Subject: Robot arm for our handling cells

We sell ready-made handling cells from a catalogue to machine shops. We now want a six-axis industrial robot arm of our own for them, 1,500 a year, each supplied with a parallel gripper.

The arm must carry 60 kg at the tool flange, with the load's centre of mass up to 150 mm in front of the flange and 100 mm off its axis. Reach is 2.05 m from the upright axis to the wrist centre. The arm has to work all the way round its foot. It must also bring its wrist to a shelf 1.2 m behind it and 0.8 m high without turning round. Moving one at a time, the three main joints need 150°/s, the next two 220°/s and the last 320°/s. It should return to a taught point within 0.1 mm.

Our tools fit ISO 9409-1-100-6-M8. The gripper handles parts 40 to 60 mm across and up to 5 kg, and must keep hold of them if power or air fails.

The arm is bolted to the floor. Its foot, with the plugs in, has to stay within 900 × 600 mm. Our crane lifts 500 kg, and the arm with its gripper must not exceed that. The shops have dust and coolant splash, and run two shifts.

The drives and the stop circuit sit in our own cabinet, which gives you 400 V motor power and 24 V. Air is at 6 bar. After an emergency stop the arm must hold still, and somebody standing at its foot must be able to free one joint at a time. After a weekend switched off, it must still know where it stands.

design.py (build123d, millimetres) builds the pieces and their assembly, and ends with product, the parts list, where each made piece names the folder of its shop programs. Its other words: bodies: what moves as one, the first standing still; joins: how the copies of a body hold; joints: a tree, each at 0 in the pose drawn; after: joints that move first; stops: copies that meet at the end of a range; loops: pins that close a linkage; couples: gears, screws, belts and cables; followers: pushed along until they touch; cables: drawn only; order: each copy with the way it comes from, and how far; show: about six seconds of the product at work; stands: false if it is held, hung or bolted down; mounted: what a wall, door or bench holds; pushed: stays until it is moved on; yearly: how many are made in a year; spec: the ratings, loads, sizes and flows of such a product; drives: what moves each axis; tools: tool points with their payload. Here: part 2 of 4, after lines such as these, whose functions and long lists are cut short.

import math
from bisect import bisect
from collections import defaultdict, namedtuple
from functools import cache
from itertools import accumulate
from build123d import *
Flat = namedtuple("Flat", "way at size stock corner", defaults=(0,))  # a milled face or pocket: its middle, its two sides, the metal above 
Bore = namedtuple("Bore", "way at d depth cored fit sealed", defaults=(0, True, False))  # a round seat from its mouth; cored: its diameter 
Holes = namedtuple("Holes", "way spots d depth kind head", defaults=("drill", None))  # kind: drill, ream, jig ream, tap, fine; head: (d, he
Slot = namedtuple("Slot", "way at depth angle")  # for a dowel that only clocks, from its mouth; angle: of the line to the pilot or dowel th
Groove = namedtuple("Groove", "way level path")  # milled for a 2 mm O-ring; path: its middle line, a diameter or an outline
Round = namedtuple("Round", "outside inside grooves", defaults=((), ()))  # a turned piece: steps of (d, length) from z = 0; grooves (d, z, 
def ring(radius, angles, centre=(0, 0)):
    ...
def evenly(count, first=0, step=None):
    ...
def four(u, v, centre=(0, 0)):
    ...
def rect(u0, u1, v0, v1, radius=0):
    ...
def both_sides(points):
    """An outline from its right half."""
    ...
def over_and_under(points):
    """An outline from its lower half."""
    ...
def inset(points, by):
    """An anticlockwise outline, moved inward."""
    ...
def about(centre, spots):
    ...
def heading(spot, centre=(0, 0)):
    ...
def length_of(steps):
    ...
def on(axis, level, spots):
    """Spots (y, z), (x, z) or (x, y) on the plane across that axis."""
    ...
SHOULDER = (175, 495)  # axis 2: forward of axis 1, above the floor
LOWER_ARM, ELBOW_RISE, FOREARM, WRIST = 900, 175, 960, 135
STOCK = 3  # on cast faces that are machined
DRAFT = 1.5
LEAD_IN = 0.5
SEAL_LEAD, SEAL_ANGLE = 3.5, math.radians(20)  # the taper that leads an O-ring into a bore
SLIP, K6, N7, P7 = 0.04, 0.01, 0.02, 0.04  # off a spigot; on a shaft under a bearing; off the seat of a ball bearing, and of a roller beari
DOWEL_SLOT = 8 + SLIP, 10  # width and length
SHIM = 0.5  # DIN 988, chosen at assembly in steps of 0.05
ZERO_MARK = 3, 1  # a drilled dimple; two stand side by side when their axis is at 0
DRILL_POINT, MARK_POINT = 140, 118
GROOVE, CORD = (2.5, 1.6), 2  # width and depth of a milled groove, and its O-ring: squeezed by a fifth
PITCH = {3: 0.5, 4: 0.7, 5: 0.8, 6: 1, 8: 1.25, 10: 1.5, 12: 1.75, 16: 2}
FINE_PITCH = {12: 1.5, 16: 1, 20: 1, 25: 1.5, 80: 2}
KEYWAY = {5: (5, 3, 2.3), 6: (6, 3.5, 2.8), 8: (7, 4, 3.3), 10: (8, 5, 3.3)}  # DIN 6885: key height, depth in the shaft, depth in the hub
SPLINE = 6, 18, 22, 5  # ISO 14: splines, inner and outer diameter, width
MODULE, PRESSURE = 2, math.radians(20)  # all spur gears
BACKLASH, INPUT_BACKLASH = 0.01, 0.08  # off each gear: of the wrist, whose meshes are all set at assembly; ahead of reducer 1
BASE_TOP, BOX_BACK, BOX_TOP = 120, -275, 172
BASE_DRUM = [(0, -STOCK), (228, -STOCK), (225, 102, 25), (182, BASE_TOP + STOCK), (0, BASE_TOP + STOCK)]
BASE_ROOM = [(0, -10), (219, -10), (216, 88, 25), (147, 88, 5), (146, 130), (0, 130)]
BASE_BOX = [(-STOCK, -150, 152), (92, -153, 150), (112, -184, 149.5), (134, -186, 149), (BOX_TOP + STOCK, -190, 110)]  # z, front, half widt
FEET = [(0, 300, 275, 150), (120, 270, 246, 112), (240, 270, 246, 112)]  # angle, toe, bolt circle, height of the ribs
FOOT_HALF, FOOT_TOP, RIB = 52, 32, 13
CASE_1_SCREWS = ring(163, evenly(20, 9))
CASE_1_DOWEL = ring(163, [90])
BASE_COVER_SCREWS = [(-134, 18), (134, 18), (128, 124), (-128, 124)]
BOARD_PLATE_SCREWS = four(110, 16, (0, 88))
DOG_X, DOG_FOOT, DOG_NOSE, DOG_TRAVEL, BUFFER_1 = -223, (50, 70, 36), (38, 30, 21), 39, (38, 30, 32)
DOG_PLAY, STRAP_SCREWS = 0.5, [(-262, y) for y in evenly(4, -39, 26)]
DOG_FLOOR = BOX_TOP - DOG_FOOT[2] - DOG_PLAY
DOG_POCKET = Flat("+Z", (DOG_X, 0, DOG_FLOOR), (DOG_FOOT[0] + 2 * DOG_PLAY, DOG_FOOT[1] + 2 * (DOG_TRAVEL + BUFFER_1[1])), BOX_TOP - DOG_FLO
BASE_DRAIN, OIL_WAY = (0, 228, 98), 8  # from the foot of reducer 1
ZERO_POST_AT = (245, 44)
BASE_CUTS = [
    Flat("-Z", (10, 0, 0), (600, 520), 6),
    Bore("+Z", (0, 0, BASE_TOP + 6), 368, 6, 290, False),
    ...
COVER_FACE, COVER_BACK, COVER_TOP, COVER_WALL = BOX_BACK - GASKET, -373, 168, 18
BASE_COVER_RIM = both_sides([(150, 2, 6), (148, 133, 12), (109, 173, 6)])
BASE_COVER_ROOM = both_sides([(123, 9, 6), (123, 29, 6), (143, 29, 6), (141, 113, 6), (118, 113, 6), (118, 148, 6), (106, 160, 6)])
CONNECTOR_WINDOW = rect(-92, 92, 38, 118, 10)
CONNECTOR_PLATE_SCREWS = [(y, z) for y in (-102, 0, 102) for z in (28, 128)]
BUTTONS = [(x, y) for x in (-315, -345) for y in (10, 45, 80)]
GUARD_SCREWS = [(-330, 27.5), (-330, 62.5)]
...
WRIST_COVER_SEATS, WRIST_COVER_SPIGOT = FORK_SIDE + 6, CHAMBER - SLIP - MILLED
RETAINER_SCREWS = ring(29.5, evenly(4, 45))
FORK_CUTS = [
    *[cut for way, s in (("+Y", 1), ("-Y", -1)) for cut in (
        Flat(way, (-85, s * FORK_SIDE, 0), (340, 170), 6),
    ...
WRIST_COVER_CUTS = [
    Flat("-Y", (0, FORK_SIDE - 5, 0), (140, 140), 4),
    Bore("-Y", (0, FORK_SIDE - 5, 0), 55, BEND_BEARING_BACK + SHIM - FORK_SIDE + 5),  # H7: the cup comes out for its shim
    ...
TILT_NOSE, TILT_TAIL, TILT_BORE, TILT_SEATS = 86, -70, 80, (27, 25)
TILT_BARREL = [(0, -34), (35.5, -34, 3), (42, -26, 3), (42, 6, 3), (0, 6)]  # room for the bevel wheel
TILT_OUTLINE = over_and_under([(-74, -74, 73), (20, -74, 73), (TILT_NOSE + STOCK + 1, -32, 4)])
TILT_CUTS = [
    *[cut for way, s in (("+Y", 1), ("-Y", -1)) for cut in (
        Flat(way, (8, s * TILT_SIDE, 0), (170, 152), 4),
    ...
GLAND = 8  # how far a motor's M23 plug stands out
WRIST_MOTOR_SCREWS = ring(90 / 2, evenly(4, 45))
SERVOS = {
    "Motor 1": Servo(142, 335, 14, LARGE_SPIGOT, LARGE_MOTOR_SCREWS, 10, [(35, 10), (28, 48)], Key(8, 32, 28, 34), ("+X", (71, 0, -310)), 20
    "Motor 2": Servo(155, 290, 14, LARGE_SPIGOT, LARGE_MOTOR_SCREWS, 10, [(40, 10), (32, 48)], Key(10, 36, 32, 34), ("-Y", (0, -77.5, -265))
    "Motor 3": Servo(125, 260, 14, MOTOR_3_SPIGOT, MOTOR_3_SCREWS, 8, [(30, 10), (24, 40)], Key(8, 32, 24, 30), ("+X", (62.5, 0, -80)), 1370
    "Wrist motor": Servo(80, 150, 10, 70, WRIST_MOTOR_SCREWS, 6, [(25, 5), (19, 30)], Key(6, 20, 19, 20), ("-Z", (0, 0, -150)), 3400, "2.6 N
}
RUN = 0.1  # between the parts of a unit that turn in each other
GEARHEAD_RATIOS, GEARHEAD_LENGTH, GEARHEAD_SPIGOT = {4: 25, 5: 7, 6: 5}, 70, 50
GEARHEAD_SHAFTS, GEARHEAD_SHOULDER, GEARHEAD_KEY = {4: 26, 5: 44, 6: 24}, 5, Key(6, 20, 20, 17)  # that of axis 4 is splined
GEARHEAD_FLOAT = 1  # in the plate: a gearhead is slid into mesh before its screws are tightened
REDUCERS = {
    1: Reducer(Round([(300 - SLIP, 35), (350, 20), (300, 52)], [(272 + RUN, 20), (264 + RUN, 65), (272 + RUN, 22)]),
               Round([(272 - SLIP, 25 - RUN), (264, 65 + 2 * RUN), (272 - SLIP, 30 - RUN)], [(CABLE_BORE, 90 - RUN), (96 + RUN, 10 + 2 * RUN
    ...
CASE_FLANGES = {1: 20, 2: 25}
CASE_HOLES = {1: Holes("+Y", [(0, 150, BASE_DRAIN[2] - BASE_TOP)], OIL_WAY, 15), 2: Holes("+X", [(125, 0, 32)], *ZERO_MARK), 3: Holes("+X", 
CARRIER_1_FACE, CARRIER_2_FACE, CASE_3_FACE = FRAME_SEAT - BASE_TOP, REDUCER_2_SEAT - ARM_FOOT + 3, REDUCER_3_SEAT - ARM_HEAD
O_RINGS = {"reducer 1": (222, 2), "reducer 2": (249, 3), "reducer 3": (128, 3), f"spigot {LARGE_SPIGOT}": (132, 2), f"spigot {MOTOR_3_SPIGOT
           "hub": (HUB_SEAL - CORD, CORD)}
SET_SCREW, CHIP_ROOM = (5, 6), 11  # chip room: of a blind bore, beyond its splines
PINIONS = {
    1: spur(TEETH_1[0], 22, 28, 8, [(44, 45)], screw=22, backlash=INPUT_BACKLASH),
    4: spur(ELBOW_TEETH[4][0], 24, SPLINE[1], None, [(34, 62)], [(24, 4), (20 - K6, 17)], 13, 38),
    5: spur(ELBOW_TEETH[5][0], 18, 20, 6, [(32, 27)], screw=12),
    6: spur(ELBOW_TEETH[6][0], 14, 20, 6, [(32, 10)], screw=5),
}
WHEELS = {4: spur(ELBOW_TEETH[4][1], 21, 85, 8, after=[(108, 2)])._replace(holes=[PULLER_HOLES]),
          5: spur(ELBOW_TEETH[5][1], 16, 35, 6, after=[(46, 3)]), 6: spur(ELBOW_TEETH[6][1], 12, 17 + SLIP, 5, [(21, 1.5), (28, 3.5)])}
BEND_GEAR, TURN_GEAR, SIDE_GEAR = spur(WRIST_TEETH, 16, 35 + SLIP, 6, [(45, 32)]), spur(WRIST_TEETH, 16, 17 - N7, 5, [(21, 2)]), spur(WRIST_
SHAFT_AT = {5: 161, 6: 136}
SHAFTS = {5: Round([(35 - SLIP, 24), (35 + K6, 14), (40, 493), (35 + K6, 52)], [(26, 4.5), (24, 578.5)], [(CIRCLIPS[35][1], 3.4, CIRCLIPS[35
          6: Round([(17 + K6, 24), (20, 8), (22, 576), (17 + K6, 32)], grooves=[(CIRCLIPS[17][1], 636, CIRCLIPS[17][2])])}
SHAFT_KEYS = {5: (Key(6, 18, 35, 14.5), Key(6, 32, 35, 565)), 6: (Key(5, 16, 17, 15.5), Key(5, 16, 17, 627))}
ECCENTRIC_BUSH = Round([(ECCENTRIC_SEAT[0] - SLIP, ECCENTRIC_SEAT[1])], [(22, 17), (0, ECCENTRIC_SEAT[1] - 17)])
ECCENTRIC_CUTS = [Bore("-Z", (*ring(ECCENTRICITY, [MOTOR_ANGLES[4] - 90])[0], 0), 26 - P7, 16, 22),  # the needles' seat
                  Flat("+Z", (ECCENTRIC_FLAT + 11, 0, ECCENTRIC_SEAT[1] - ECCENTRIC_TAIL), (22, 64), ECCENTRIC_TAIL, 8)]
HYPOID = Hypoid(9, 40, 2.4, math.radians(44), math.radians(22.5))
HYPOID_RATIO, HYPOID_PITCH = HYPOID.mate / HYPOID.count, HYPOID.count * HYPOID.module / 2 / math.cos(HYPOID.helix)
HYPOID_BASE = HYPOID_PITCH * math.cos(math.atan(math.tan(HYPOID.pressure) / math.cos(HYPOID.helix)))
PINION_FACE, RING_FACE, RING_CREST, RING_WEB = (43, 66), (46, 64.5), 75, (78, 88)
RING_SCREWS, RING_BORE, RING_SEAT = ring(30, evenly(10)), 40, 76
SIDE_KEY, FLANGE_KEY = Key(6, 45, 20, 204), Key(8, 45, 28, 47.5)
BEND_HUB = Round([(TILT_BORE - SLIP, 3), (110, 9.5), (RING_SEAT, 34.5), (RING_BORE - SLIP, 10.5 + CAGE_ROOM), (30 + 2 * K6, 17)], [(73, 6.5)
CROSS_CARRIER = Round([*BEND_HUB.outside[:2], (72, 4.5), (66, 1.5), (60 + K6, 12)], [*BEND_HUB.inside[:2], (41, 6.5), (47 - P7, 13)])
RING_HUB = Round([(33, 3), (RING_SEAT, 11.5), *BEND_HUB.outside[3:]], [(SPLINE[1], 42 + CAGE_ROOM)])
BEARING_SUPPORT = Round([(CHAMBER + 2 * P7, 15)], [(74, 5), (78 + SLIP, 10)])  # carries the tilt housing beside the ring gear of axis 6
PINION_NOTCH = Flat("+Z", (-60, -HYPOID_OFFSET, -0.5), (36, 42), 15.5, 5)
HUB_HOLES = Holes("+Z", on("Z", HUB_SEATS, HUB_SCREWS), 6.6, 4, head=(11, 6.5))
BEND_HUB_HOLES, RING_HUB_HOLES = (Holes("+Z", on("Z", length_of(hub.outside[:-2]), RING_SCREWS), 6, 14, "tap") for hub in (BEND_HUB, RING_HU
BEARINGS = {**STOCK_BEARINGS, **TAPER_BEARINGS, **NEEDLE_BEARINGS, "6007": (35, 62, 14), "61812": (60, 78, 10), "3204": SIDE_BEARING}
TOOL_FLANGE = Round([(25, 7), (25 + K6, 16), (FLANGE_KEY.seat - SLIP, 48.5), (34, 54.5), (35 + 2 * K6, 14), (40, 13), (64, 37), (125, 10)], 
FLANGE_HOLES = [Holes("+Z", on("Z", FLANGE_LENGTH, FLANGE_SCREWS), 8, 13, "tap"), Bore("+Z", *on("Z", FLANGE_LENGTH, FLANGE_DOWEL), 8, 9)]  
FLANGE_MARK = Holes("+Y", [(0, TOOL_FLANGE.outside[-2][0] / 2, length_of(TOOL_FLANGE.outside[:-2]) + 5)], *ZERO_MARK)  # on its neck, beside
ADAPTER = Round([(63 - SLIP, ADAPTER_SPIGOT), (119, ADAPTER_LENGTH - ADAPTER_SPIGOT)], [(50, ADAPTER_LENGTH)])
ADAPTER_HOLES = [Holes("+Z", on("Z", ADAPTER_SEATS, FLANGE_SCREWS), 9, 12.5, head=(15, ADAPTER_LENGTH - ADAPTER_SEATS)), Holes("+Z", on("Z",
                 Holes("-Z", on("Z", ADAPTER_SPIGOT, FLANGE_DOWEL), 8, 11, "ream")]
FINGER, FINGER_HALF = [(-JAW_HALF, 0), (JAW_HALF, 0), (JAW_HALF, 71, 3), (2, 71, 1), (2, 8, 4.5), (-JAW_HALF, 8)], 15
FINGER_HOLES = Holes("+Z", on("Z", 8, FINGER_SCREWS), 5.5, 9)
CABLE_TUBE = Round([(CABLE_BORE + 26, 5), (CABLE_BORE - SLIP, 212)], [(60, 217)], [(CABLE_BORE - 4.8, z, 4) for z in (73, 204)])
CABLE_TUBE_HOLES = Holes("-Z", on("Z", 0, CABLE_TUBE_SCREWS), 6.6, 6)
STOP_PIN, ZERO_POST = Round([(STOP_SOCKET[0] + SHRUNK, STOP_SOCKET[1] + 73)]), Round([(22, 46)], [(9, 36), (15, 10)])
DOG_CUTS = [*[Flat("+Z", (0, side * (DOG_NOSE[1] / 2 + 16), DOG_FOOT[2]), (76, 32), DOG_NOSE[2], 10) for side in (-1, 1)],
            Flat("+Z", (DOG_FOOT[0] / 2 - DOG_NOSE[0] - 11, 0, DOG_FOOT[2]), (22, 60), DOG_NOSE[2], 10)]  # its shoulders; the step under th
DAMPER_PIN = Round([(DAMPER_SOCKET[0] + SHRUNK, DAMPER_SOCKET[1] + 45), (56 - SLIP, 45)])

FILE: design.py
# ---- Plates, gaskets and boards: outlines (y, z), or (x, y) if level, on the robot
Plate = namedtuple("Plate", "thickness outline holes windows drilled", defaults=((), ()))  # outline: corners, or a diameter; holes: (d, spots)
SHEET, PANEL_SHEET, GASKET_SHEET, BOARD, STANDOFF = 3, 5, 1.5, 1.6, 12
POWER_SOCKET, POWER_SCREWS = (-20, 60), four(65, 16)  # heavy-duty housing, size 24 B
ROUND_SOCKETS, AIR_INLET = [(20, 102), (62, 102)], (-60, 102)
CONNECTOR_PLATE = Plate(PANEL_SHEET, rect(-112, 112, 18, 138, 6), [(5.5, CONNECTOR_PLATE_SCREWS)], [[(*spot, 3) for spot in four(56, 17.5, POWER_SOCKET)]],
                        [Holes("+Z", on("Z", PANEL_SHEET, about(POWER_SOCKET, POWER_SCREWS)), 4, 7, "tap"), Holes("+Z", on("Z", PANEL_SHEET, [*ROUND_SOCKETS, AIR_INLET]), 16, 8, "fine")])
CONNECTOR_GASKET = Plate(GASKET_SHEET, inset(CONNECTOR_PLATE.outline, 1), CONNECTOR_PLATE.holes, [CONNECTOR_WINDOW])
BOARDS = {"Measurement board": ((-40, 94), 60, 33), "Brake board": ((65, 94), 35, 33)}  # middle, half sides
BOARD_HOLES = {name: four(wide - 5, high - 5) for name, (_, wide, high) in BOARDS.items()}
STANDOFFS = [spot for name, (middle, _, _) in BOARDS.items() for spot in about(middle, BOARD_HOLES[name])]
RESOLVER_PLUGS, LINE_PLUG, CELL_PLUG = [(16 * k - 45, 22) for k in range(6)], (44, -2), (52, 10)  # pin 1, on the measurement board
BRAKE_PLUGS, BUTTON_PLUGS, SUPPLY_PLUG = *[[(9.2 * k - 21.8, y) for k in range(6)] for y in (3, -16)], (-20, 25)  # on the brake board
BATTERY, BATTERY_SCREW, CLINCH_HOLE = (33, 61), (68, 59), 8.7
TERMINAL_END = (26.5, 0, 3.5)  # where the earth wire enters its ring terminal
CABLE_ENTRY, ENTRY_ROW, ENTRY_WEB = rect(-91, 31, 28, 52, 8), (-85.5, 40), 3  # the cables pass it side by side
BOARD_PLATE = Plate(SHEET, both_sides([(108, 15, 4), (117, 40, 4), (117, 108, 4), (107, 137, 4)]), [(5.5, BOARD_PLATE_SCREWS), (4.2, STANDOFFS), (CLINCH_HOLE, [BATTERY_SCREW])], [CABLE_ENTRY])
RETAINER = Plate(4, 69, [(38, [(0, 0)])], drilled=[Holes("+Z", on("Z", 4, RETAINER_SCREWS), 5.5, 5)])
CLAMP_RING = Plate(4, 109, [(13, CARRIER_3_SCREWS), (62, [(0, 0)])])  # spreads the screws of reducer 3 over the aluminium
RING_SHIM = Plate(SHIM, RING_SEAT - 1, [(6.6, RING_SCREWS), (RING_BORE + 0.5, [(0, 0)])])
BUTTON_GUARD = Plate(8, rect(-363, -297, -8, 98, 8), [(20, BUTTONS)], drilled=[Holes("+Z", on("Z", 8, GUARD_SCREWS), 4.5, 9)])  # only a fingertip reaches a button
DOG_STRAP = Plate(20, rect(BOX_BACK + 1, DOG_X + DOG_FOOT[0] / 2 - DOG_NOSE[0] - 1, -55, 55, 6), [], drilled=[Holes("+Z", on("Z", 20, STRAP_SCREWS), 13, 21)])
BASE_GASKET = Plate(GASKET_SHEET, both_sides([(149, 3, 6), (147, 133, 12), (114, 167, 6)]), [(9, BASE_COVER_SCREWS)], [both_sides([(116, 11, 6), (141, 38, 6), (140, 113, 4), (117, 114, 6), (112, 157, 4)])])
REAR_GASKET = Plate(GASKET_SHEET, inset(REAR_COVER_RIM, 1), [(6.6, REAR_COVER_SCREWS)], [TAIL_WINDOW])
MOTOR_PLATE_CUTS = [
    *[Bore("+Z", (*spot, MOTOR_PLATE), GEARHEAD_SPIGOT + GEARHEAD_FLOAT, MOTOR_PLATE + 0.5) for spot in MOTOR_SPOTS.values()],
    Bore("+Z", (*TUBE_AXIS, MOTOR_PLATE), BEARINGS["6903"][1], GEAR_FACE - SHAFT_AT[6] + 1),  # the tail bearing of shaft 6 floats in it
    Holes("+Z", on("Z", MOTOR_PLATE, [s for spot in MOTOR_SPOTS.values() for s in about(spot, WRIST_MOTOR_SCREWS)]), 6, MOTOR_PLATE + 2.5, "tap"),
    Holes("+Z", on("Z", MOTOR_PLATE, GEAR_HOUSING_SCREWS), 11, MOTOR_PLATE + 0.5),
    Holes("+Z", [(*LOCATING_DOWEL, MOTOR_PLATE)], 8, MOTOR_PLATE + 1, "ream"),
    Slot("+Z", (*CLOCKING_DOWEL, MOTOR_PLATE), MOTOR_PLATE + 0.5, heading(*GEAR_HOUSING_DOWELS)),
]
BRACKET_SHEET, BRACKET_LEG, BRACKET_TAB, BRACKET_HALF = 2, 32, 22, 15  # from between its screws
BRACKET_EYE, GROMMET = (-8, -52), (40, 32, 47)
BRACKET_OUTLINE = [(BRACKET_HALF, -4), (-BRACKET_HALF, -4), (-BRACKET_HALF, -18, 4), (-36, -30, 10), (-36, -80, 20), (20, -80, 20), (20, -30, 10), (BRACKET_HALF, -18, 4)]

# ---- Cables, hoses and their fittings
TOOL_HOSE, WRIST_HOSE, TOOL_LINE, AIR_TUBE, BUNDLE, CLIP_LEG = 30, 22, 16, 8, 30, 2.2
Strand = namedtuple("Strand", "d power place")  # a motor's cable: its jacket, its four power cores together, its place in the cable tube
STRANDS = {4: Strand(12, 5, (-3.5, -16.5)), 3: Strand(13, 6.5, (9, -16.5)), 5: Strand(12, 5, (-3.3, -4.2)), 6: Strand(12, 5, (9, -4)),  # cores of 0.75 mm2; of 1.5 for motor 3
           "tool": Strand(TOOL_LINE, 0, (-17.4, -3)), 2: Strand(16, 9, (-7, 11)), 1: Strand(16, 9, (10, 10.5))}  # of 4 mm2 for motors 1 and 2
BUNDLE_PLACE = (3, -10.5)  # the middle of the cables of motors 3 to 6, which go on together
ENTRY_HOLES = {name: (start + size.d / 2, ENTRY_ROW[1]) for (name, size), start in zip(STRANDS.items(), accumulate((size.d + ENTRY_WEB for size in STRANDS.values()), initial=ENTRY_ROW[0]))}
TOOL_BOX, TOOL_BOX_DEPTH = rect(290, 418, -35, 55, 12), 145
TOOL_BOX_GLANDS = [(TOOL_HOSE, "-Y", (350, -35, 30)), (WRIST_HOSE, "+X", (418, 28, 46))]
VALVE_PORTS = [("+Y", (0, 17.5, 11)), ("-Y", (-11, -17.5, 11)), ("-Y", (11, -17.5, 11))]  # inlet, outlet, silencer


# ================================================================ Features

WAYS = {"+X": Vector(1, 0, 0), "-X": Vector(-1, 0, 0), "+Y": Vector(0, 1, 0), "-Y": Vector(0, -1, 0), "+Z": Vector(0, 0, 1), "-Z": Vector(0, 0, -1)}
FROM_BELOW = (Align.CENTER, Align.CENTER, Align.MIN)


def facing(way, at=(0, 0, 0)):
    return Plane(at, x_dir=(0, 1, 0) if way[1] == "X" else (1, 0, 0), z_dir=WAYS[way])


def corners(points):
    """Each corner (u, v, radius) of a closed outline as (start, middle, end, radius); the radius is negative at a right turn."""
    out = []
    for before, (u, v, *radius), after in zip(points[-1:] + points[:-1], points, points[1:] + points[:1]):
        here = Vector(u, v)
        a, b = (Vector(*before[:2]) - here).normalized(), (Vector(*after[:2]) - here).normalized()
        r, half = sum(radius), math.radians(a.get_angle(b)) / 2
        spots = [here + a * (r / math.tan(half)), here + (a + b).normalized() * (r / math.sin(half) - r), here + b * (r / math.tan(half))] if r else [here] * 3
        out.append((*[(p.X, p.Y) for p in spots], math.copysign(r, b.cross(a).Z)))
    return out


def outline(points, axis="Z", level=0):
    """The face within a rounded outline, across an axis."""
    turns, edges = corners(points), []
    for (start, middle, end, radius), following in zip(turns, turns[1:] + turns[:1]):
        if radius:
            edges.append(Edge.make_three_point_arc(*on(axis, level, [start, middle, end])))
        edges.append(Edge.make_line(*on(axis, level, [end, following[0]])))
    return Face(Wire(edges))


def turned(profile, way="+Z", at=(0, 0, 0), mode=Mode.ADD):
    """Revolves a profile of (radius, height, corner radius)."""
    revolve(facing(way, at) * outline(profile, "Y"), Axis(at, WAYS[way]), mode=mode)


def post(d, start, end, way="+Z", at=(0, 0, 0), draft=0, mode=Mode.ADD):
    """A cylinder or a drafted boss, d across at its end."""
    turned([(0, start), (d / 2 + abs(end - start) * math.tan(math.radians(draft)), start), (d / 2, end), (0, end)], way, at, mode)


def prism(points, axis, start, end, mode=Mode.ADD):
    extrude(outline(points, axis, start), end - start, dir=WAYS["+" + axis], mode=mode)


def lofted(axis, levels, mode=Mode.ADD):
    loft([outline(points, axis, level) for level, points in levels], ruled=True, mode=mode)


def drafted(points, axis, parting, ends, edge=0, draft=DRAFT, mode=Mode.ADD):
    """An outline drawn from the parting to each end, with draft and a rounded edge."""
    with BuildPart(mode=Mode.PRIVATE) as block:
        levels = sorted([(parting, points)] + [(end, inset(points, abs(end - parting) * math.tan(math.radians(draft)))) for end in ends])
        lofted(axis, levels)
        if edge:
            fillet([e for e in block.edges() if any(abs(e.center().dot(WAYS["+" + axis]) - end) < 1e-3 for end in ends)], edge)
    add(block.part, mode=mode)


def scallops(spots, angles, half, floor, end):
    """Round-ended slots across x that open outward at those angles, and widen from their floor."""
    for spot, angle in zip(spots, angles):
        slot = [(*tuple(Vector(u, v).rotate(Axis.Z, angle) + Vector(spot))[:2], r) for u, v, r in rect(-half, 60, -half, half, half - 1)]
        drafted(slot, "X", floor, [end], draft=-DRAFT, mode=Mode.SUBTRACT)


def hole_profile(holes):
    """A thread is plain to its depth, with the tap drill's hole beyond; a reamed hole likewise."""
    r, pitch = holes.d / 2, {"tap": PITCH, "fine": FINE_PITCH}.get(holes.kind, {}).get(holes.d, 0)
    core, run_out = (r - pitch / 2, 2.5 * pitch) if pitch else (r - 0.1, 1) if holes.kind == "ream" else (r, 0)
    core = round(2 * core + 0.01, 1) / 2
    top = [(0, holes.head[1]), (holes.head[0] / 2, holes.head[1]), (holes.head[0] / 2, 0)] if holes.head else [(0, 0)]
    below = [(core, -holes.depth), (core, -holes.depth - run_out)] if run_out else []
    tip = MARK_POINT if holes.d == ZERO_MARK[0] else DRILL_POINT
    return [*top, (r, 0), (r, -holes.depth), *below, (0, -holes.depth - run_out - core / math.tan(math.radians(tip / 2)))]


def middle_line(groove, by=0):
    """The face within a groove's middle line, moved inward."""
    axis = groove.way[1]
    if isinstance(groove.path, list):
        return outline(inset(groove.path, by), axis, groove.level)
    return Face(Wire.make_circle(groove.path / 2 - by, facing(groove.way, *on(axis, groove.level, [(0, 0)]))))


def slot_plane(slot):
    """A slot's mouth, with x along it."""
    return Plane(slot.at, x_dir=on(slot.way[1], 0, ring(1, [slot.angle]))[0], z_dir=WAYS[slot.way])


def slot_room(slot):
    width, length = DOWEL_SLOT
    with BuildPart(mode=Mode.PRIVATE) as room:
        with BuildSketch(slot_plane(slot).offset(-LEAD_IN)) as section:
            SlotOverall(length, width)
        extrude(section.sketch, LEAD_IN - slot.depth)
        extrude(section.sketch, LEAD_IN, taper=-45)
    return room.part


def machine(cuts):
    """Mills, bores, drills and taps the part that is being built."""
    tools = {Bore: [], Holes: []}
    for cut in cuts:
        if isinstance(cut, Flat):
            floor = outline([(*spot, cut.corner) for spot in four(cut.size[0] / 2, cut.size[1] / 2)])
            add(facing(cut.way, cut.at) * Solid.extrude(floor, (0, 0, cut.stock)), mode=Mode.SUBTRACT, clean=False)
        elif isinstance(cut, Groove):
            outer, inner = (Solid.extrude(middle_line(cut, side * GROOVE[0] / 2), WAYS[cut.way] * -GROOVE[1]) for side in (-1, 1))
            add(outer - inner, mode=Mode.SUBTRACT, clean=False)
        elif isinstance(cut, Slot):
            add(slot_room(cut), mode=Mode.SUBTRACT, clean=False)
        elif isinstance(cut, Bore):
            r = cut.d / 2
            mouth = [(r + SEAL_LEAD * math.tan(SEAL_ANGLE), 0), (r, -SEAL_LEAD)] if cut.sealed else [(r + LEAD_IN, 0), (r, -LEAD_IN)] if cut.fit else [(r, 0)]
            tools[Bore].append(facing(cut.way, cut.at) * Solid.revolve(outline([(0, 0), *mouth, (r, -cut.depth), (0, -cut.depth)], "Y"), 360, Axis.Z))
        else:
            tools[Holes] += [facing(cut.way, spot) * Solid.revolve(outline(hole_profile(cut), "Y"), 360, Axis.Z) for spot in cut.spots]
    for some in filter(None, tools.values()):
        add(some, mode=Mode.SUBTRACT, clean=False)


def stepped(steps, side, start=0):
    """The (radius, z) line of a stepped shaft (side 1) or bore (side -1), with a lead-in chamfer on each edge that stands out."""
    line, z, radii = [], start, [-1000 * side, *(d / 2 for d, _ in steps), -1000 * side]
    for before, r, after, (_, length) in zip(radii, radii[1:], radii[2:], steps):
        first, last = (r and (r - other) * side > LEAD_IN + 0.1 for other in (before, after))
        line += [(r - side * LEAD_IN, z), (r, z + LEAD_IN)] if first else [(r, z)]
        z += length
        line += [(r, z - LEAD_IN), (r - side * LEAD_IN, z)] if last else [(r, z)]
    return line


def lathe(piece, start=0):
    turned(stepped(piece.outside, 1, start) + stepped(piece.inside or [(0, length_of(piece.outside))], -1, start)[::-1])
    for d, z, width in piece.grooves:
        turned(rect(d / 2, d / 2 + 3, z, z + width), mode=Mode.SUBTRACT)


def hub_keyway(bore, width, start, end):
    prism(rect(0, bore / 2 + KEYWAY[width][2], -width / 2, width / 2), "Z", start, end, Mode.SUBTRACT)


def splines(play=0):
    """The outline of a hub's splines, or with play, of the shaft's."""
    count, inner, outer, width = SPLINE
    rib = [(inner / 2 - 1, -1), (outer / 2 - play, -1), (outer / 2 - play, 1), (inner / 2 - 1, 1)]
    return [tuple(Vector(r, side * (width - play) / 2).rotate(Axis.Z, angle))[:2] for angle in evenly(count) for r, side in rib]


def key_floor(key):
    return Plane((key.seat / 2 - KEYWAY[key.width][1], 0, key.z), x_dir=(0, 0, 1), z_dir=(1, 0, 0))


def shaft_keyway(key, shaft=Plane.XY, mode=Mode.SUBTRACT):
    """The keyway of a shaft along z, or the key in it."""
    with BuildSketch(shaft.location * key_floor(key).location) as slot:
        SlotOverall(key.length, key.width)
    extrude(slot.sketch, KEYWAY[key.width][0], mode=mode)


def involute(base, r):
    angle = math.acos(min(1, base / r))
    return math.tan(angle) - angle


def gap_between(flank, base, root, tip):
    """The gap between two involute teeth; flank(r, side) is the angle of each."""
    def spot(r, side):
        return ring(r, [math.degrees(flank(r, side))])[0]
    foot = base if base > root + 0.3 else root
    edges = [Edge.make_three_point_arc(*[spot(foot + (tip - foot) * part, s) for part in arc]) for arc in ((0, 0.15, 0.35), (0.35, 0.65, 1)) for s in (-1, 1)]
    edges += [Edge.make_line(spot(root, -1), spot(root, 1)), *[Edge.make_line(spot(tip, s), spot(tip + 2, 0)) for s in (-1, 1)]]
    edges += [Edge.make_line(spot(root, s), spot(foot, s)) for s in (-1, 1) if foot > root]
    return Face(Wire(edges))


def tooth_gap(module, pitch, backlash, shift=0):
    """The gap on +x between two teeth of 20 degrees, on a pitch circle of that radius."""
    base, width = pitch * math.cos(PRESSURE), module * (math.pi / 2 - 2 * shift * math.tan(PRESSURE)) + backlash
    return gap_between(lambda r, side: side * (width / 2 / pitch - involute(base, pitch) + involute(base, r)), base, pitch + (shift - 1.25) * module, pitch + (shift + 1.1) * module)


def hob(teeth):
    """Spur teeth, one of them on +x."""
    gap = Pos(0, 0, teeth.start) * Solid.extrude(tooth_gap(MODULE, MODULE * teeth.count / 2, teeth.backlash), (0, 0, teeth.width))
    add([Rot(0, 0, angle) * gap for angle in evenly(teeth.count, 180 / teeth.count)], mode=Mode.SUBTRACT, clean=False)


def pinion_flank(r, z, side):
    """The angle of one flank of the hypoid pinion's first tooth."""
    twist = (z - sum(PINION_FACE) / 2) * math.tan(HYPOID.helix) / HYPOID_PITCH
    return twist + side * (math.pi / 2 / HYPOID.count + involute(HYPOID_BASE, HYPOID_PITCH) - involute(HYPOID_BASE, r))


def ring_flank(radius, height, side):
    """The farthest spot to which that flank sweeps the ring, at a height above the pinion's axis."""
    def swept(across):
        z = math.sqrt(radius ** 2 - (HYPOID_OFFSET + across) ** 2)
        return math.atan2(HYPOID_OFFSET + across, z) - (math.atan2(across, height) - pinion_flank(math.hypot(across, height), z, side)) / HYPOID_RATIO
    half = math.sqrt((HYPOID_PITCH + HYPOID.module) ** 2 - height ** 2)
    angle = side * (max(side * swept(half * k / 100) for k in range(-100, 101)) + 3 * BACKLASH / radius)
    return Vector(-radius * math.cos(angle), radius * math.sin(angle))


def bevel_gear(gear, inner, outer):
    """Bevel teeth, one of them on +x. The blank's profile runs from inner over the teeth to outer."""
    cone = math.atan2(gear.count, gear.mate)
    heel = gear.module * math.hypot(gear.count, gear.mate) / 2
    toe = 1 - gear.width / heel

    def point(size, height):
        rise = (height + gear.shift) * gear.module
        return size * (heel * math.sin(cone) + rise * math.cos(cone)), size * (heel * math.cos(cone) - rise * math.sin(cone))
    turned([*inner, point(toe, -1.5), point(toe, 1), point(1, 1), point(1, -1.5), *outer])
    section = Pos(0, 0, heel / math.cos(cone)) * Rot(0, math.degrees(cone), 0) * tooth_gap(gear.module, heel * math.tan(cone), 2 * BACKLASH, gear.shift).outer_wire()
    gap = Solid.make_loft([section.scale(size, about=(0, 0, 0)) for size in (toe - 0.02, 1.02)], ruled=True)
    add([Rot(0, 0, angle) * gap for angle in evenly(gear.count, 180 / gear.count)], mode=Mode.SUBTRACT, clean=False)


def pierce(d, spots, start, end):
    add([Pos(*spot, min(start, end)) * Solid.make_cylinder(d / 2, abs(end - start)) for spot in spots], mode=Mode.SUBTRACT)


def face_groove(o_ring, level):
    """The groove that squeezes an O-ring by a fifth against a face."""
    bore, cord = o_ring
    turned(rect(bore / 2, bore / 2 + 1.35 * cord, level - 0.8 * cord, level + 0.8 * cord), mode=Mode.SUBTRACT)


def hexagon(across, start, end, mode=Mode.SUBTRACT):
    prism(ring(across / math.sqrt(3), evenly(6)), "Z", start, end, mode)


def oval(axis, level, u0, u1, v0, v1, low, high, parting):
    """A full oval, widest at v = parting and drafted from there; low, high: 2 is an ellipse, 6 nearly square."""
    u, half, edges = (u0 + u1) / 2, (u1 - u0) / 2, []
    for rise, power in ((v1 - parting, high), (v0 - parting, low)):
        lean = abs(rise) * math.tan(math.radians(DRAFT))
        turns = [k * math.pi / 400 for k in range(401)]
        parts = [0, *[math.sin(t) ** (2 / power) for t in turns[1:-1]], 0]
        fine = [Vector(p) for p in on(axis, level, [(u + (half - lean * f) * math.copysign(abs(math.cos(t)) ** (2 / power), math.cos(t)), parting + rise * f) for t, f in zip(turns, parts)])]
        run = [0, *accumulate((b - a).length for a, b in zip(fine, fine[1:]))]
        spots = [(bisect(run, s) - 1, s) for s in (run[-1] * k / 12 for k in range(1, 12))]
        points = [fine[0], *(fine[i] + (fine[i + 1] - fine[i]) * ((s - run[i]) / (run[i + 1] - run[i])) for i, s in spots), fine[-1]]
        ends = [Vector(p).normalized() * (run[-1] / 12) for p in on(axis, 0, [(-lean, rise), (-lean, -rise)])]
        edges.append(Edge.make_spline(points, ends, parameters=list(range(13)), scale=False))
    return Face(Wire(edges))


def evened(rows, count):
    """Rows at even steps, on curves that pass through the given ones and never overshoot them."""
    steps = [math.hypot(b[0] - a[0], max(abs(v - u) for u, v in zip(a[1:5], b[1:5]))) for a, b in zip(rows, rows[1:])]
    rates = [[(v - u) / h for u, v in zip(a, b)] for a, b, h in zip(rows, rows[1:], steps)]
    slopes = [rates[0], *([2 * p * q / (p + q) if p * q > 0 else 0 for p, q in zip(a, b)] for a, b in zip(rates, rates[1:])), rates[-1]]
    out = []
    for i in range(count):
        s, k = i * sum(steps) / (count - 1), 0
        while k < len(steps) - 1 and s > steps[k]:
            s, k = s - steps[k], k + 1
        t, h = s / steps[k], steps[k]
        out.append([(1 + 2 * t) * (1 - t) ** 2 * a + t * (1 - t) ** 2 * h * p + t * t * (3 - 2 * t) * b + t * t * (t - 1) * h * q for a, b, p, q in zip(rows[k], rows[k + 1], slopes[k], slopes[k + 1])])
    return out


def sculpted(rows, axis, parting=0, wall=0, domes=(0, 0), count=16):
    """A flowing body through rows (level, u0, u1, v0, v1, fullness); domes close its ends over that depth; with wall, the room inside."""
    rows = [(s, u0 + wall, u1 - wall, v0 + wall, max(v1 - wall, parting + 3), *(n if isinstance(n, tuple) else (n, n))) for s, u0, u1, v0, v1, n in rows]
    for way, depth in zip((1, -1), domes):
        if depth:
            (s, u0, u1, v0, v1, *n), *rest = rows[::way]
            u = (u0 + u1) / 2
            dome = [(s + way * (depth - (depth - wall) * math.sqrt(1 - f * f)), u + (u0 - u) * f, u + (u1 - u) * f, parting + (v0 - parting) * f, parting + (v1 - parting) * f, *n) for f in (0.2, 0.4, 0.6, 0.8, 0.93, 1)]
            rows = (dome + rest)[::way]
    loft([oval(axis, *row, parting) for row in evened(rows, count)])


def casting(skin, room, cuts):
    with BuildPart() as piece:
        add(skin, clean=False)
        add(room, mode=Mode.SUBTRACT, clean=False)
        machine(cuts)
    return piece.part


# ================================================================ Castings

def foot(toe, height):
    with BuildPart() as part:
        lofted("Z", [(-STOCK, rect(186, toe, -FOOT_HALF, FOOT_HALF, 10)), (FOOT_TOP + 4, rect(187, toe - 1, 1 - FOOT_HALF, FOOT_HALF - 1, 10)), (height, rect(192, toe - 44, 3 - FOOT_HALF, FOOT_HALF - 3, 6))])
        gap = FOOT_HALF - RIB
        lofted("Z", [(FOOT_TOP, rect(222, toe + 20, 1 - gap, gap - 1, 5)), (104, rect(216, toe + 20, -gap - 1, gap + 1, 5)), (160, rect(150, toe + 20, -gap - 2, gap + 2, 5))], Mode.SUBTRACT)
    return part.part


@cache
def base_skin():
    with BuildPart() as skin:
        turned(BASE_DRUM)
        back = BOX_BACK - STOCK
        lofted("Z", [(z, [(back, -half), (front, -half, 12), (front, half, 12), (back, half)]) for z, front, half in BASE_BOX])
        for angle, toe, _, height in FEET:
            add(foot(toe, height), rotation=(0, 0, angle))
        post(26, FOOT_TOP - 10, BOX_TOP + STOCK, at=(*ZERO_POST_AT, 0), draft=1.2)
        post(34, -STOCK, FOOT_TOP - 2, at=(*ZERO_POST_AT, 0), draft=DRAFT)
        drafted(rect(-18, 18, 180, BASE_DRAIN[1] + 5, 6), "Z", -STOCK, [BASE_DRAIN[2] + 16])  # the drain's rib
        drafted([(*spot, 6) for spot in four(*(side / 2 - 2 for side in DOG_POCKET.size), (DOG_X, 0))], "Z", BOX_TOP + STOCK + 1, [DOG_FLOOR + STOCK], 2, mode=Mode.SUBTRACT)
    return skin.part


@cache
def base_room():
    with BuildPart() as room:
        turned(BASE_ROOM)
        prism(rect(-118, 118, 12, 84, 10), "X", -215, -140)
        prism(both_sides([(120, 12, 10), (138, 40, 10), (138, 100, 10), (116, 124, 10)]), "X", BOX_BACK + 26, -200)
        prism(rect(-100, 100, 22, 120, 12), "X", BOX_BACK - 10, BOX_BACK + 30)
    return room.part


def make_base():
    return casting(base_skin(), base_room(), BASE_CUTS)


@cache
def base_cover_skin():
    with BuildPart() as skin:
        drafted(BASE_COVER_RIM, "X", COVER_FACE + STOCK, [COVER_BACK - STOCK])
    return skin.part

@cache
def base_cover_room():
    with BuildPart() as room:
        drafted(BASE_COVER_ROOM, "X", COVER_FACE + 10, [COVER_BACK + COVER_WALL], draft=2)
        drafted(CONNECTOR_WINDOW, "X", COVER_BACK + COVER_WALL + 2, [COVER_BACK - 10], draft=2)
        prism(rect(COVER_BACK, VALVE_AT[0] + 20, VALVE_AT[1] + 4, VALVE_AT[1] + 22, 8), "Z", 151, COVER_TOP, Mode.SUBTRACT)  # keeps the valve's screws blind
        pierce(13, GUARD_SCREWS, 151, COVER_TOP)
    return room.part


def make_base_cover():
    return casting(base_cover_skin(), base_cover_room(), BASE_COVER_CUTS)


@cache
def frame_skin():
    with BuildPart() as skin:
        turned(FRAME_DRUM)
        sculpted(FRAME_NECK, "Z", count=10)
        turned(FRAME_BOSS, "+Y", on("Y", 0, [SHOULDER])[0])
        drafted(MOTOR_1_PAD, "Y", 0, [-77, 77], 6)
        drafted(LIFTING_LUG, "Y", 0, [-62, 9], 7)
        drafted(LUG_POCKET, "Y", -63, [-50], draft=5, mode=Mode.SUBTRACT)
        drafted(FRAME_LEDGE, "Y", 0, [-78, 9], 3)
        turned([(0, DAMPER_BOSS), (46, DAMPER_BOSS), (50, 0), (30, 25), (0, 25)], "+Y", on("Y", 0, [DAMPER_2_AT])[0])
        drafted(rect(DAMPER_2_AT[0] - 36, DAMPER_2_AT[0] + 36, FRAME_TOP - 14, DAMPER_2_AT[1]), "Y", 0, [DAMPER_BOSS + 2])  # the boss stands on the drum
        post(DAMPER_SOCKET[0] - 4 * STOCK, DAMPER_BOSS, DAMPER_BOSS + 60, "+Y", on("Y", 0, [DAMPER_2_AT])[0], 3, Mode.SUBTRACT)
    return skin.part


@cache
def frame_room():
    shoulder = on("Y", 0, [SHOULDER])[0]
    with BuildPart() as room:
        sculpted([(255, *FRAME_NECK[0][1:]), *FRAME_NECK[1:4]], "Z", wall=12, count=8)
        post(309, -110, 90, "+Y", shoulder, mode=Mode.SUBTRACT)
        post(94, -110, -4, "+Y", on("Y", 0, [DAMPER_2_AT])[0], mode=Mode.SUBTRACT)
        prism(rect(STOP_PIN_AT[0] - 34, 280, -34, 34, 30), "Z", 240, 318, Mode.SUBTRACT)
        post(STOP_SOCKET[0] - 2 * STOCK, -10, STOP_SOCKET[1] - STOCK, at=STOP_PIN_AT)
        turned(GEAR_ROOM_1)
        prism(rect(-210, -56, -76, 76, 12), "Z", 255, 300, Mode.SUBTRACT)
        for x, y, _ in FRAME_CLIPS:  # their screws stay out of the oil
            post(18, FRAME_PAD, 262, at=(x, y, 0), draft=5, mode=Mode.SUBTRACT)
        post(20, 0, -21, "+Y", MOTOR_CLIPS["+Y"], 5, Mode.SUBTRACT)
        turned([(0, 205), (33, 205, 3), (33, 242), (51, 250, 4), (51, 305), (0, 305)], at=(*MOTOR_1_AT, 0))
        turned(GEAR_ROOM_2, "+Y", shoulder)
        prism([(34, 575, 8), (70, 560), (125, 615), (84, 638, 14)], "Y", -42, -10)  # the lug is hollow
    return room.part


def make_frame():
    return casting(frame_skin(), frame_room(), FRAME_CUTS)


def screw_recess(centre, inner, outer, floor, rim, first, sweep, wall=0):
    """The C-shaped trough in which an arm's screws stand."""
    trough = outline([(inner - wall, floor + wall, 2), (outer + wall, floor + wall, 2), (outer + wall + 1, rim), (outer + wall + 25, rim), (outer + wall + 28, floor - 100), (inner - wall - 9, floor - 100)])
    revolve(Pos(centre[0], 0, centre[1]) * Rot(0, -first + wall * 0.7, 0) * trough, Axis((centre[0], 0, centre[1]), (0, -1, 0)), sweep + wall * 1.4, mode=Mode.SUBTRACT)


@cache
def lower_arm_skin():
    with BuildPart() as skin:
        sculpted(ARM_ROWS, "Z", ARM_PARTING, domes=(124, 95), count=40)
        turned(ARM_FOOT_HUB, "+Y")
        turned(ARM_HEAD_HUB, "+Y", (0, 0, LOWER_ARM))
        for recess in ARM_RECESSES:
            screw_recess(*recess)
        for x, y, z in HOSE_CLIPS + HARNESS_CLIPS:
            post(24, y + 16, y - 2, "+Y", (x, 0, z), 10)
        for pad in ARM_PADS:
            post(20, 12, 0, "+Y", pad, 15)
        for stud in ARM_STUDS:
            turned([(0, -26), (12, -26), (10, -0.3, 2), (0, 0)], "-X", stud)
    return skin.part


@cache
def lower_arm_room():
    with BuildPart() as room:
        sculpted(ARM_ROWS, "Z", ARM_PARTING, ARM_WALL, (124, 95), 40)
        for centre, inner, outer, floor, *rest in ARM_RECESSES:
            screw_recess(centre, inner, outer + 20, floor, *rest, ARM_WALL)
            post(2 * outer + 20, floor, -100, "+Y", (0, 0, centre[1]), mode=Mode.SUBTRACT)
        lofted("Z", [(z, both_sides([(ARM_WEB_FLAT, middle, ARM_WEB_BLEND), (ARM_WEB_EDGE, edge), (ARM_WEB_EDGE, ARM_HEAD)])) for z, middle, edge in ARM_WEB_ROWS], Mode.SUBTRACT)
        for side in (-1, 1):
            prism([(side * x, z, *radius) for x, z, *radius in ARM_CHEEK], "Y", -240, -100, Mode.SUBTRACT)
        for z, wide, high, floor in ARM_WINDOWS:
            with BuildSketch(facing("-Y", (0, floor, z))):
                Ellipse(wide, high)
            extrude(amount=100)
    return room.part


def make_lower_arm():
    return casting(lower_arm_skin(), lower_arm_room(), ARM_CUTS)


@cache
def arm_housing_skin():
    with BuildPart() as skin:
        lofted("X", HOUSING_SECTIONS)
        back = HOUSING_BACK - STOCK
        lofted("Y", [(y, [(back, bottom), (front, bottom, 14), (front, 120), (back, 120)]) for y, front, bottom in HOUSING_TAIL])
        turned(HOUSING_BOSS, "+Y")
        drafted(rect(-65, 65, -65, 65, 10), "Y", 5, [MOTOR_3_SEAT + STOCK])
        drafted(KNEE, "Y", 0, [NEAR_SIDE + 1, 10], draft=1.8)
        for rib in (rect(60, 119, -13, 13, 4), rect(-13, 13, -119, -60, 4)):  # over the oil ways
            drafted(rib, "Y", 0, [-5, MOTOR_3_SEAT - 1], draft=5)
        drafted(rect(60, 130, 66, 84, 4), "Y", 0, [74])  # the harness passes a thicker floor
        for pad in EQUIPMENT_PADS:
            post(18, 5, 0, "+Y", pad, 25)
    return skin.part


@cache
def arm_housing_room():
    with BuildPart() as room:
        lofted("X", [(-98, inset(housing_section(-67, 320), 7)), (-43, inset(housing_section(), 7)), (HOUSING_FRONT - 30, inset(housing_section(), 7))])
        post(212, -110, 17, "+Y", mode=Mode.SUBTRACT)
        prism(rect(42, HOUSING_FRONT, 70, 206, 12), "Y", NEAR_SIDE, STOP_SEAT + 35, Mode.SUBTRACT)  # backs the stop block
        prism([(0, 70), (HOUSING_FRONT, 70), (HOUSING_FRONT, 124), (20, 102)], "Y", NEAR_SIDE, 10, Mode.SUBTRACT)  # a web from the boss to the front wall
        prism([(-110, 130), (-50, 180, 20), (-50, 290, 20), (-110, 330)], "Y", NEAR_SIDE, -52, Mode.SUBTRACT)  # stiffens the tail window
        prism([(-110, NEAR_SIDE), (-52, NEAR_SIDE), (-52, -30), (-110, 50)], "Z", 281, 330, Mode.SUBTRACT)
        for pad in EQUIPMENT_PADS:
            post(18, 0, 21, "+Y", pad, 5, Mode.SUBTRACT)
        prism(MOTOR_WINDOW, "X", HOUSING_FRONT - 35, HOUSING_FRONT + 10)
        prism(TAIL_WINDOW, "X", HOUSING_BACK - 10, -84)
        turned([(0, -105), (96, -105), (94, REDUCER_3_SEAT - 3, 3), (23, REDUCER_3_SEAT - 3), (23, STOCK), (50, STOCK, 3), (51, 30), (0, 30)], "+Y")
    return room.part


def make_arm_housing():
    return casting(arm_housing_skin(), arm_housing_room(), HOUSING_CUTS)


@cache
def stop_block_skin():
    with BuildPart() as skin:
        drafted(STOP_OUTLINE, "Y", STOP_FOOT[0], [STOP_FOOT[1]], draft=1.2)
        drafted(rect(STOP_OUTLINE[0][0], HOUSING_FRONT - 2, STOP_SOLE - STOCK, STOP_OUTLINE[-1][1], 10), "Y", STOP_FOOT[0], [STOP_SEAT + STOCK])
        lofted("Y", STOP_HEAD)
    return skin.part


def make_stop_block():
    with BuildPart() as block:
        add(stop_block_skin())
        machine(STOP_BLOCK_CUTS)
    return block.part


@cache
def gear_housing_skin():
    with BuildPart() as skin:
        lofted("X", GEAR_HOUSING_SECTIONS)
        turned(NOSE_PROFILE, "+X", (0, *TUBE_AXIS))
        lofted("X", [(200, rect(-27, 27, CHIN - 5, 110, 4)), (346, rect(-23, 23, CHIN - 2, 110, 4))])
        scallops(GEAR_HOUSING_SCREWS[1:], GEAR_HOUSING_SCALLOPS, 10.5, GEAR_HOUSING_SEATS + 2, 290)
        drafted(GEAR_HOUSING_NOTCH, "X", GEAR_HOUSING_SEATS + 2, [290], draft=-DRAFT, mode=Mode.SUBTRACT)
    return skin.part


@cache
def gear_housing_room():
    with BuildPart() as room:  # between the bearings it narrows over the tool box's screws
        turned([(0, 135), (80, 135), (77, GEAR_FLOOR, 3), (56, GEAR_FLOOR), (56, 258, 3), (78, 262, 8), (72, 308, 5), (63, 312, 3), (63, 370), (0, 370)], "+X", (0, *TUBE_AXIS))
        for axis, floor in ((4, GEAR_FLOOR), (5, 190), (6, 190)):
            post(62, 135, floor, "+X", (0, *MOTOR_SPOTS[axis]), 2)
    return room.part


def make_gear_housing():
    return casting(gear_housing_skin(), gear_housing_room(), GEAR_HOUSING_CUTS)


def rear_cover_form(wall):
    with BuildPart() as form:
        lofted("X", [(REAR_COVER_FACE + STOCK + wall, inset(REAR_COVER_RIM, wall)), (-133 + 0.6 * wall, inset(REAR_COVER_RIM, wall + 1)), (TAIL + wall, inset(REAR_COVER_CROWN, wall * 0.8))])
        fillet(form.edges().group_by(Axis.X)[0], 10 - wall)
        prism([(TAIL - 6, 48 - wall), (TAIL + 16 + wall, 64 - wall, 4), (TAIL + 16 + wall, 82 + wall, 4), (TAIL - 6, 98 + wall)], "Y", -80, 160, Mode.SUBTRACT)  # the waist
    return form.part


@cache
def rear_cover_skin():
    with BuildPart() as skin:
        add(rear_cover_form(0))
        scallops(REAR_COVER_SCREWS, REAR_COVER_SCALLOPS, 8, REAR_COVER_SEATS - 1.5, TAIL - 2)
        drafted(REAR_COVER_POCKET, "X", REAR_COVER_SEATS - 1.5, [TAIL - 2], draft=-DRAFT, mode=Mode.SUBTRACT)
    return skin.part


@cache
def rear_cover_room():
    with BuildPart() as room:
        add(rear_cover_form(5))
        scallops(REAR_COVER_SCREWS, REAR_COVER_SCALLOPS, 12.5, REAR_COVER_FACE + 10, TAIL)
        drafted(inset(REAR_COVER_POCKET, -5), "X", REAR_COVER_FACE + 10, [TAIL], draft=-DRAFT, mode=Mode.SUBTRACT)
    return room.part


def make_rear_cover():
    return casting(rear_cover_skin(), rear_cover_room(), REAR_COVER_CUTS)


@cache
def forearm_tube_skin():
    with BuildPart() as skin:
        turned(TUBE_SKIN, "+X")
        sculpted(TUBE_FLARE, "X", count=12)
    return skin.part


@cache
def forearm_tube_room():
    with BuildPart() as room:
        turned(TUBE_ROOM, "+X")
    return room.part


def make_forearm_tube():
    with BuildPart() as tube:
        add(casting(forearm_tube_skin(), forearm_tube_room(), [Flat("+X", (WRIST_JOINT, 0, 0), (230, 160), 6), *TUBE_POCKETS, *TUBE_HOLES]))
        turned([(0, TUBE_END - 10), (0, TUBE_END), *stepped(TUBE_JOURNAL, 1, TUBE_END)[:-2], (TUBE_JOURNAL[-1][0] / 2, COLLAR), (100, COLLAR), (100, TUBE_END - 10)], "+X", mode=Mode.SUBTRACT)
        machine([Bore("-X", (TUBE_END, 0, 0), TUBE_BORE, TUBE_SEATS[0]), Bore("+X", (WRIST_JOINT, 0, 0), TUBE_BORE, TUBE_SEATS[1])])
        shaft_keyway(TUBE_KEY, facing("+X"))
    return tube.part


@cache
def wrist_fork_skin():
    with BuildPart() as skin:
        drafted(FORK_OUTLINE, "Y", 0, [-FORK_SIDE - STOCK, FORK_SIDE + STOCK], 4, 1.1)
        for side in (-1, 1):
            drafted(FORK_POCKET, "Y", side * (FORK_SIDE + 6), [side * 48], 4, 2, Mode.SUBTRACT)
    return skin.part


@cache
def wrist_fork_room():
    with BuildPart() as room:
        prism(FORK_THROAT, "Y", -FORK_SLOT, FORK_SLOT)
        post(SEAL_BORE - 2 * STOCK, -FORK_SIDE - 5, FORK_SIDE + 5, "+Y")
        post(94, FORK_BACK - 20, GEAR_POCKET_FLOOR - STOCK, "+X")
        lofted("X", [(GEAR_POCKET_FLOOR - 5, rect(-23, 23, -45, 45, 14)), (-140, rect(-26, 26, -47, 47, 14)), (-94, rect(-26, 26, -32, 32, 14))])
        for spot in SIDE_SPOTS.values():
            turned([(0, FORK_BACK - 20), (31, FORK_BACK - 20), (31, GEAR_POCKET_FLOOR - STOCK), (PINION_CORE / 2, GEAR_POCKET_FLOOR - STOCK), (PINION_CORE / 2, -42), (0, -42)], "+X", (0, *spot))
    return room.part


def make_wrist_fork():
    return casting(wrist_fork_skin(), wrist_fork_room(), FORK_CUTS)


@cache
def wrist_cover_skin():
    with BuildPart() as skin:
        drafted(WRIST_COVER_OUTLINE, "Y", FORK_SIDE - 2, [FORK_SIDE + 12], 9, 3)
        drafted(over_and_under([(-178, -11, 8), (0, -24, 20), (66, -9, 7)]), "Y", FORK_SIDE + 8, [FORK_SIDE + 17], 4, 12)
        turned([(0, FORK_SIDE - 7), (68.5, FORK_SIDE - 7), (69.5, FORK_SIDE), (46, FORK_SIDE + 8), (40, FORK_SIDE + 23, 6), (0, FORK_SIDE + 23)], "+Y")
    return skin.part


def make_wrist_cover():
    r = WRIST_COVER_SPIGOT / 2
    with BuildPart() as cover:  # closed with flange sealant
        add(wrist_cover_skin())
        turned([(r - LEAD_IN, 80), (300, 80), (300, FORK_SIDE), (r, FORK_SIDE), (r, FORK_SIDE - 5 + LEAD_IN), (r - LEAD_IN, FORK_SIDE - 5)], "+Y", mode=Mode.SUBTRACT)
        machine(WRIST_COVER_CUTS)
    return cover.part


@cache
def tilt_housing_skin():
    with BuildPart() as skin:
        drafted(TILT_OUTLINE, "Y", 0, [-TILT_SIDE - 2.5, TILT_SIDE + 2.5], 2.5)
    return skin.part


@cache
def tilt_housing_room():
    with BuildPart() as room:
        post(TILT_BORE - 2 * STOCK, -45, 45, "+Y")
        turned(TILT_BARREL, "+X")
    return room.part


def make_tilt_housing():
    return casting(tilt_housing_skin(), tilt_housing_room(), TILT_CUTS)


# ================================================================ Gears, shafts and turned pieces

def round_piece(piece, holes=(), keys=(), start=0):
    with BuildPart() as part:
        lathe(piece, start)
        machine(holes)
        for key in keys:
            shaft_keyway(key)
    return part.part


def spur_gear(gear):
    bore, depth = gear.blank.inside[0]
    with BuildPart() as part:
        lathe(gear.blank)
        if gear.keyway:
            hub_keyway(bore, gear.keyway, 0, depth)
        else:
            prism(splines(), "Z", 0, depth - CHIP_ROOM, Mode.SUBTRACT)
        machine(gear.holes)
        hob(gear.teeth)
    return part.part


def make_pinion_1():
    return spur_gear(PINIONS[1])


def make_pinion_4():
    return spur_gear(PINIONS[4])


def make_pinion_5():
    return spur_gear(PINIONS[5])


def make_pinion_6():
    return spur_gear(PINIONS[6])


def make_wheel_4():
    return spur_gear(WHEELS[4])


def make_wheel_5():
    return spur_gear(WHEELS[5])


def make_wheel_6():
    return spur_gear(WHEELS[6])


def make_bend_gear():
    return spur_gear(BEND_GEAR)


def make_turn_gear():
    return spur_gear(TURN_GEAR)


def make_side_gear():
    return spur_gear(SIDE_GEAR)


def make_shaft_5():
    return round_piece(SHAFTS[5], keys=SHAFT_KEYS[5])


def make_shaft_6():
    return round_piece(SHAFTS[6], keys=SHAFT_KEYS[6])


def make_bend_hub():
    return round_piece(BEND_HUB, [HUB_HOLES, BEND_HUB_HOLES])


def make_cross_carrier():
    return round_piece(CROSS_CARRIER, [HUB_HOLES])


def make_ring_hub():
    with BuildPart() as hub:
        lathe(RING_HUB)
        prism(splines(), "Z", 0, length_of(RING_HUB.outside), Mode.SUBTRACT)
        machine([RING_HUB_HOLES])
    return hub.part


def make_bearing_support():
    return round_piece(BEARING_SUPPORT, [PINION_NOTCH])


def make_eccentric_bush():
    return round_piece(ECCENTRIC_BUSH, ECCENTRIC_CUTS)


def make_tool_flange():
    return round_piece(TOOL_FLANGE, [*FLANGE_HOLES, FLANGE_MARK], [FLANGE_KEY])


def make_adapter():
    return round_piece(ADAPTER, ADAPTER_HOLES)


def make_cable_tube():
    return round_piece(CABLE_TUBE, [CABLE_TUBE_HOLES])


def make_stop_pin():
    return round_piece(STOP_PIN)


def make_damper_pin():
    return round_piece(DAMPER_PIN)


def make_zero_post():
    return round_piece(ZERO_POST)


# ================================================================ Plates, gaskets and boards

def flat_piece(plate):
    with BuildPart() as part:
        if isinstance(plate.outline, list):
            prism(plate.outline, "Z", 0, plate.thickness)
        else:
            post(plate.outline, 0, plate.thickness)
        for d, spots in plate.holes:
            pierce(d, spots, 0, plate.thickness)
        for window in plate.windows:
            prism(window, "Z", 0, plate.thickness, Mode.SUBTRACT)
        machine(plate.drilled)
    return part.part


def make_connector_plate():
    return flat_piece(CONNECTOR_PLATE)


def make_board_plate():
    return flat_piece(BOARD_PLATE)


def make_bearing_retainer():
    return flat_piece(RETAINER)


def make_clamp_ring():
    return flat_piece(CLAMP_RING)


def make_ring_shim():
    return flat_piece(RING_SHIM)


def make_button_guard():
    return flat_piece(BUTTON_GUARD)


def make_base_gasket():
    return flat_piece(BASE_GASKET)


def make_connector_gasket():
    return flat_piece(CONNECTOR_GASKET)


def make_rear_gasket():
    return flat_piece(REAR_GASKET)


def make_stop_dog():
    with BuildPart() as dog:
        Box(*DOG_FOOT[:2], DOG_FOOT[2] + DOG_NOSE[2], align=FROM_BELOW)
        machine(DOG_CUTS)
    return dog.part

def make_dog_strap():
    return flat_piece(DOG_STRAP)


def bare_board(name):
    _, wide, high = BOARDS[name]
    return flat_piece(Plate(BOARD, rect(-wide, wide, -high, high), [(3.2, BOARD_HOLES[name])]))


def make_measurement_board():
    return bare_board("Measurement board")


def make_brake_board():
    return bare_board("Brake board")


def make_motor_plate():
    with BuildPart() as plate:  # closed with flange sealant
        prism(housing_section(), "Z", 0, MOTOR_PLATE)
        machine(MOTOR_PLATE_CUTS)
    return plate.part


def make_harness_bracket():
    t, leg = BRACKET_SHEET, -BRACKET_LEG
    with BuildPart() as bracket:
        prism([(BRACKET_TAB, 0), (leg - t, 0, 2 * t), (leg - t, -8), (leg, -8), (leg, -t, t), (BRACKET_TAB, -t)], "X", -BRACKET_HALF, BRACKET_HALF)
        prism(BRACKET_OUTLINE, "Y", leg - t, leg)
        post(GROMMET[0], leg - t, leg, "+Y", on("Y", 0, [BRACKET_EYE])[0], mode=Mode.SUBTRACT)
        pierce(6.6, [(0, y) for _, y in BRACKET_SCREWS], -t, 0)
    return bracket.part


def make_finger():
    with BuildPart() as finger:
        prism(FINGER, "Y", -FINGER_HALF, FINGER_HALF)
        machine([FINGER_HOLES])
    return finger.part


# ================================================================ Bought units

def motor_rooms(motor):
    """Diameter, start and end of the magnets, the brake and the resolver."""
    return [(round(d * motor.side), -round(a * motor.length), -round(b * motor.length)) for d, a, b in ((0.5, 0.55, 0.12), (0.62, 0.75, 0.6), (0.42, 0.9, 0.8))]


def make_stator(name):
    motor = SERVOS[name]
    half, notch, lid = motor.side / 2, round(motor.holes[0][0]) - motor.screw - 1, -round(0.83 * motor.length)
    with BuildPart() as stator:
        for start, end, neck in ((-motor.length, lid - 1.5, 0), (lid - 1.5, lid, 1.5), (lid, -motor.flange - 6, 0), (-motor.flange - 6, -motor.flange, 3), (-motor.flange, 0, 0)):
            prism(inset(rect(-half, half, -half, half, 8), neck), "Z", start, end)
        chamfer(stator.edges().group_by(Axis.Z)[0], 4)
        for u, v in four(1, 1):
            prism(rect(u * notch, u * motor.side, v * notch, v * motor.side, motor.screw), "Z", -motor.length, -motor.flange, Mode.SUBTRACT)
        lathe(Round([(motor.spigot - SLIP, 4)]), -1)
        pierce(motor.screw * 1.1, motor.holes, -motor.flange, 0)
        post(26, -1, GLAND, *motor.gland)
        pierce(8, ring(half - 12, evenly(4)), -motor.length, 2 - motor.length)  # the lid's screws
        pierce(motor.shaft[0][0] + RUN, [(0, 0)], -0.92 * motor.length, 4)
        for d, start, end in motor_rooms(motor):
            pierce(d, [(0, 0)], start, end)
        if f"spigot {motor.spigot}" in O_RINGS:
            face_groove(O_RINGS[f"spigot {motor.spigot}"], 0)
    return stator.part


def make_rotor(name):
    motor = SERVOS[name]
    (d, start, end), _, (_, tail, _) = motor_rooms(motor)
    (journal, shoulder), seat = motor.shaft
    return round_piece(Round([(journal, start - tail + RUN), (d - 1, end - start - 2 * RUN), (journal, shoulder - end + RUN), seat]), keys=[motor.key], start=tail)


def motor_ring(name, room):
    d, start, end = motor_rooms(SERVOS[name])[room]
    return round_piece(Round([(d, end - start)], [(SERVOS[name].shaft[0][0] + 0.5, end - start)]), start=start)


def make_brake(name):
    return motor_ring(name, 1)


def make_resolver(name):
    return motor_ring(name, 2)


@cache
def make_gearhead_case():
    back, half = -GEARHEAD_LENGTH, SERVOS["Wrist motor"].side / 2
    with BuildPart() as case:
        prism(rect(-half, half, -half, half, 8), "Z", back, 0)
        lathe(Round([(GEARHEAD_SPIGOT - SLIP, 5)]), -1)
        for d, start, end in ((SERVOS["Wrist motor"].spigot, back, back + 3.5), (40 + RUN, back + 5 - RUN, -4), (26 + RUN, back, 4)):
            pierce(d, [(0, 0)], start, end)
        pierce(6.6, WRIST_MOTOR_SCREWS, back, 0)
        face_groove(O_RINGS["gearhead"], 0)
    return case.part


def keyed_input(piece, key, start):
    with BuildPart() as part:
        lathe(piece, start)
        hub_keyway(key.seat, key.width, start, start + piece.inside[0][1])
    return part.part


@cache
def make_gearhead_input():
    return keyed_input(Round([(40, 33 - RUN)], [(19, 31), (0, 2 - RUN)]), SERVOS["Wrist motor"].key, 5 - GEARHEAD_LENGTH)


def make_gearhead_output(axis):
    splined, length = not PINIONS[axis].keyway, GEARHEAD_SHAFTS[axis]
    with BuildPart() as output:
        lathe(Round([(40, 28 - RUN), (26, GEARHEAD_SHOULDER + 4 + RUN), (SPLINE[1] - SLIP if splined else GEARHEAD_KEY.seat, length)]), -32)
        if splined:
            prism(splines(SLIP), "Z", GEARHEAD_SHOULDER, GEARHEAD_SHOULDER + length - LEAD_IN)
        else:
            shaft_keyway(GEARHEAD_KEY)
    return output.part


def make_reducer_case(axis):
    with BuildPart() as case:
        lathe(REDUCERS[axis].case, REDUCERS[axis].starts[0])
        if axis == 3:
            pierce(8, ARM_HEAD_SCREWS, CASE_3_FACE - 20, CASE_3_FACE)
            pierce(8, ARM_HEAD_DOWEL, CASE_3_FACE - 10, CASE_3_FACE)
        else:
            pierce(13, {1: CASE_1_SCREWS, 2: CASE_2_SCREWS}[axis], 0, CASE_FLANGES[axis])
            pierce(8, {1: CASE_1_DOWEL, 2: CASE_2_DOWEL}[axis], 0, 11)
        machine([CASE_HOLES[axis]])
    return case.part
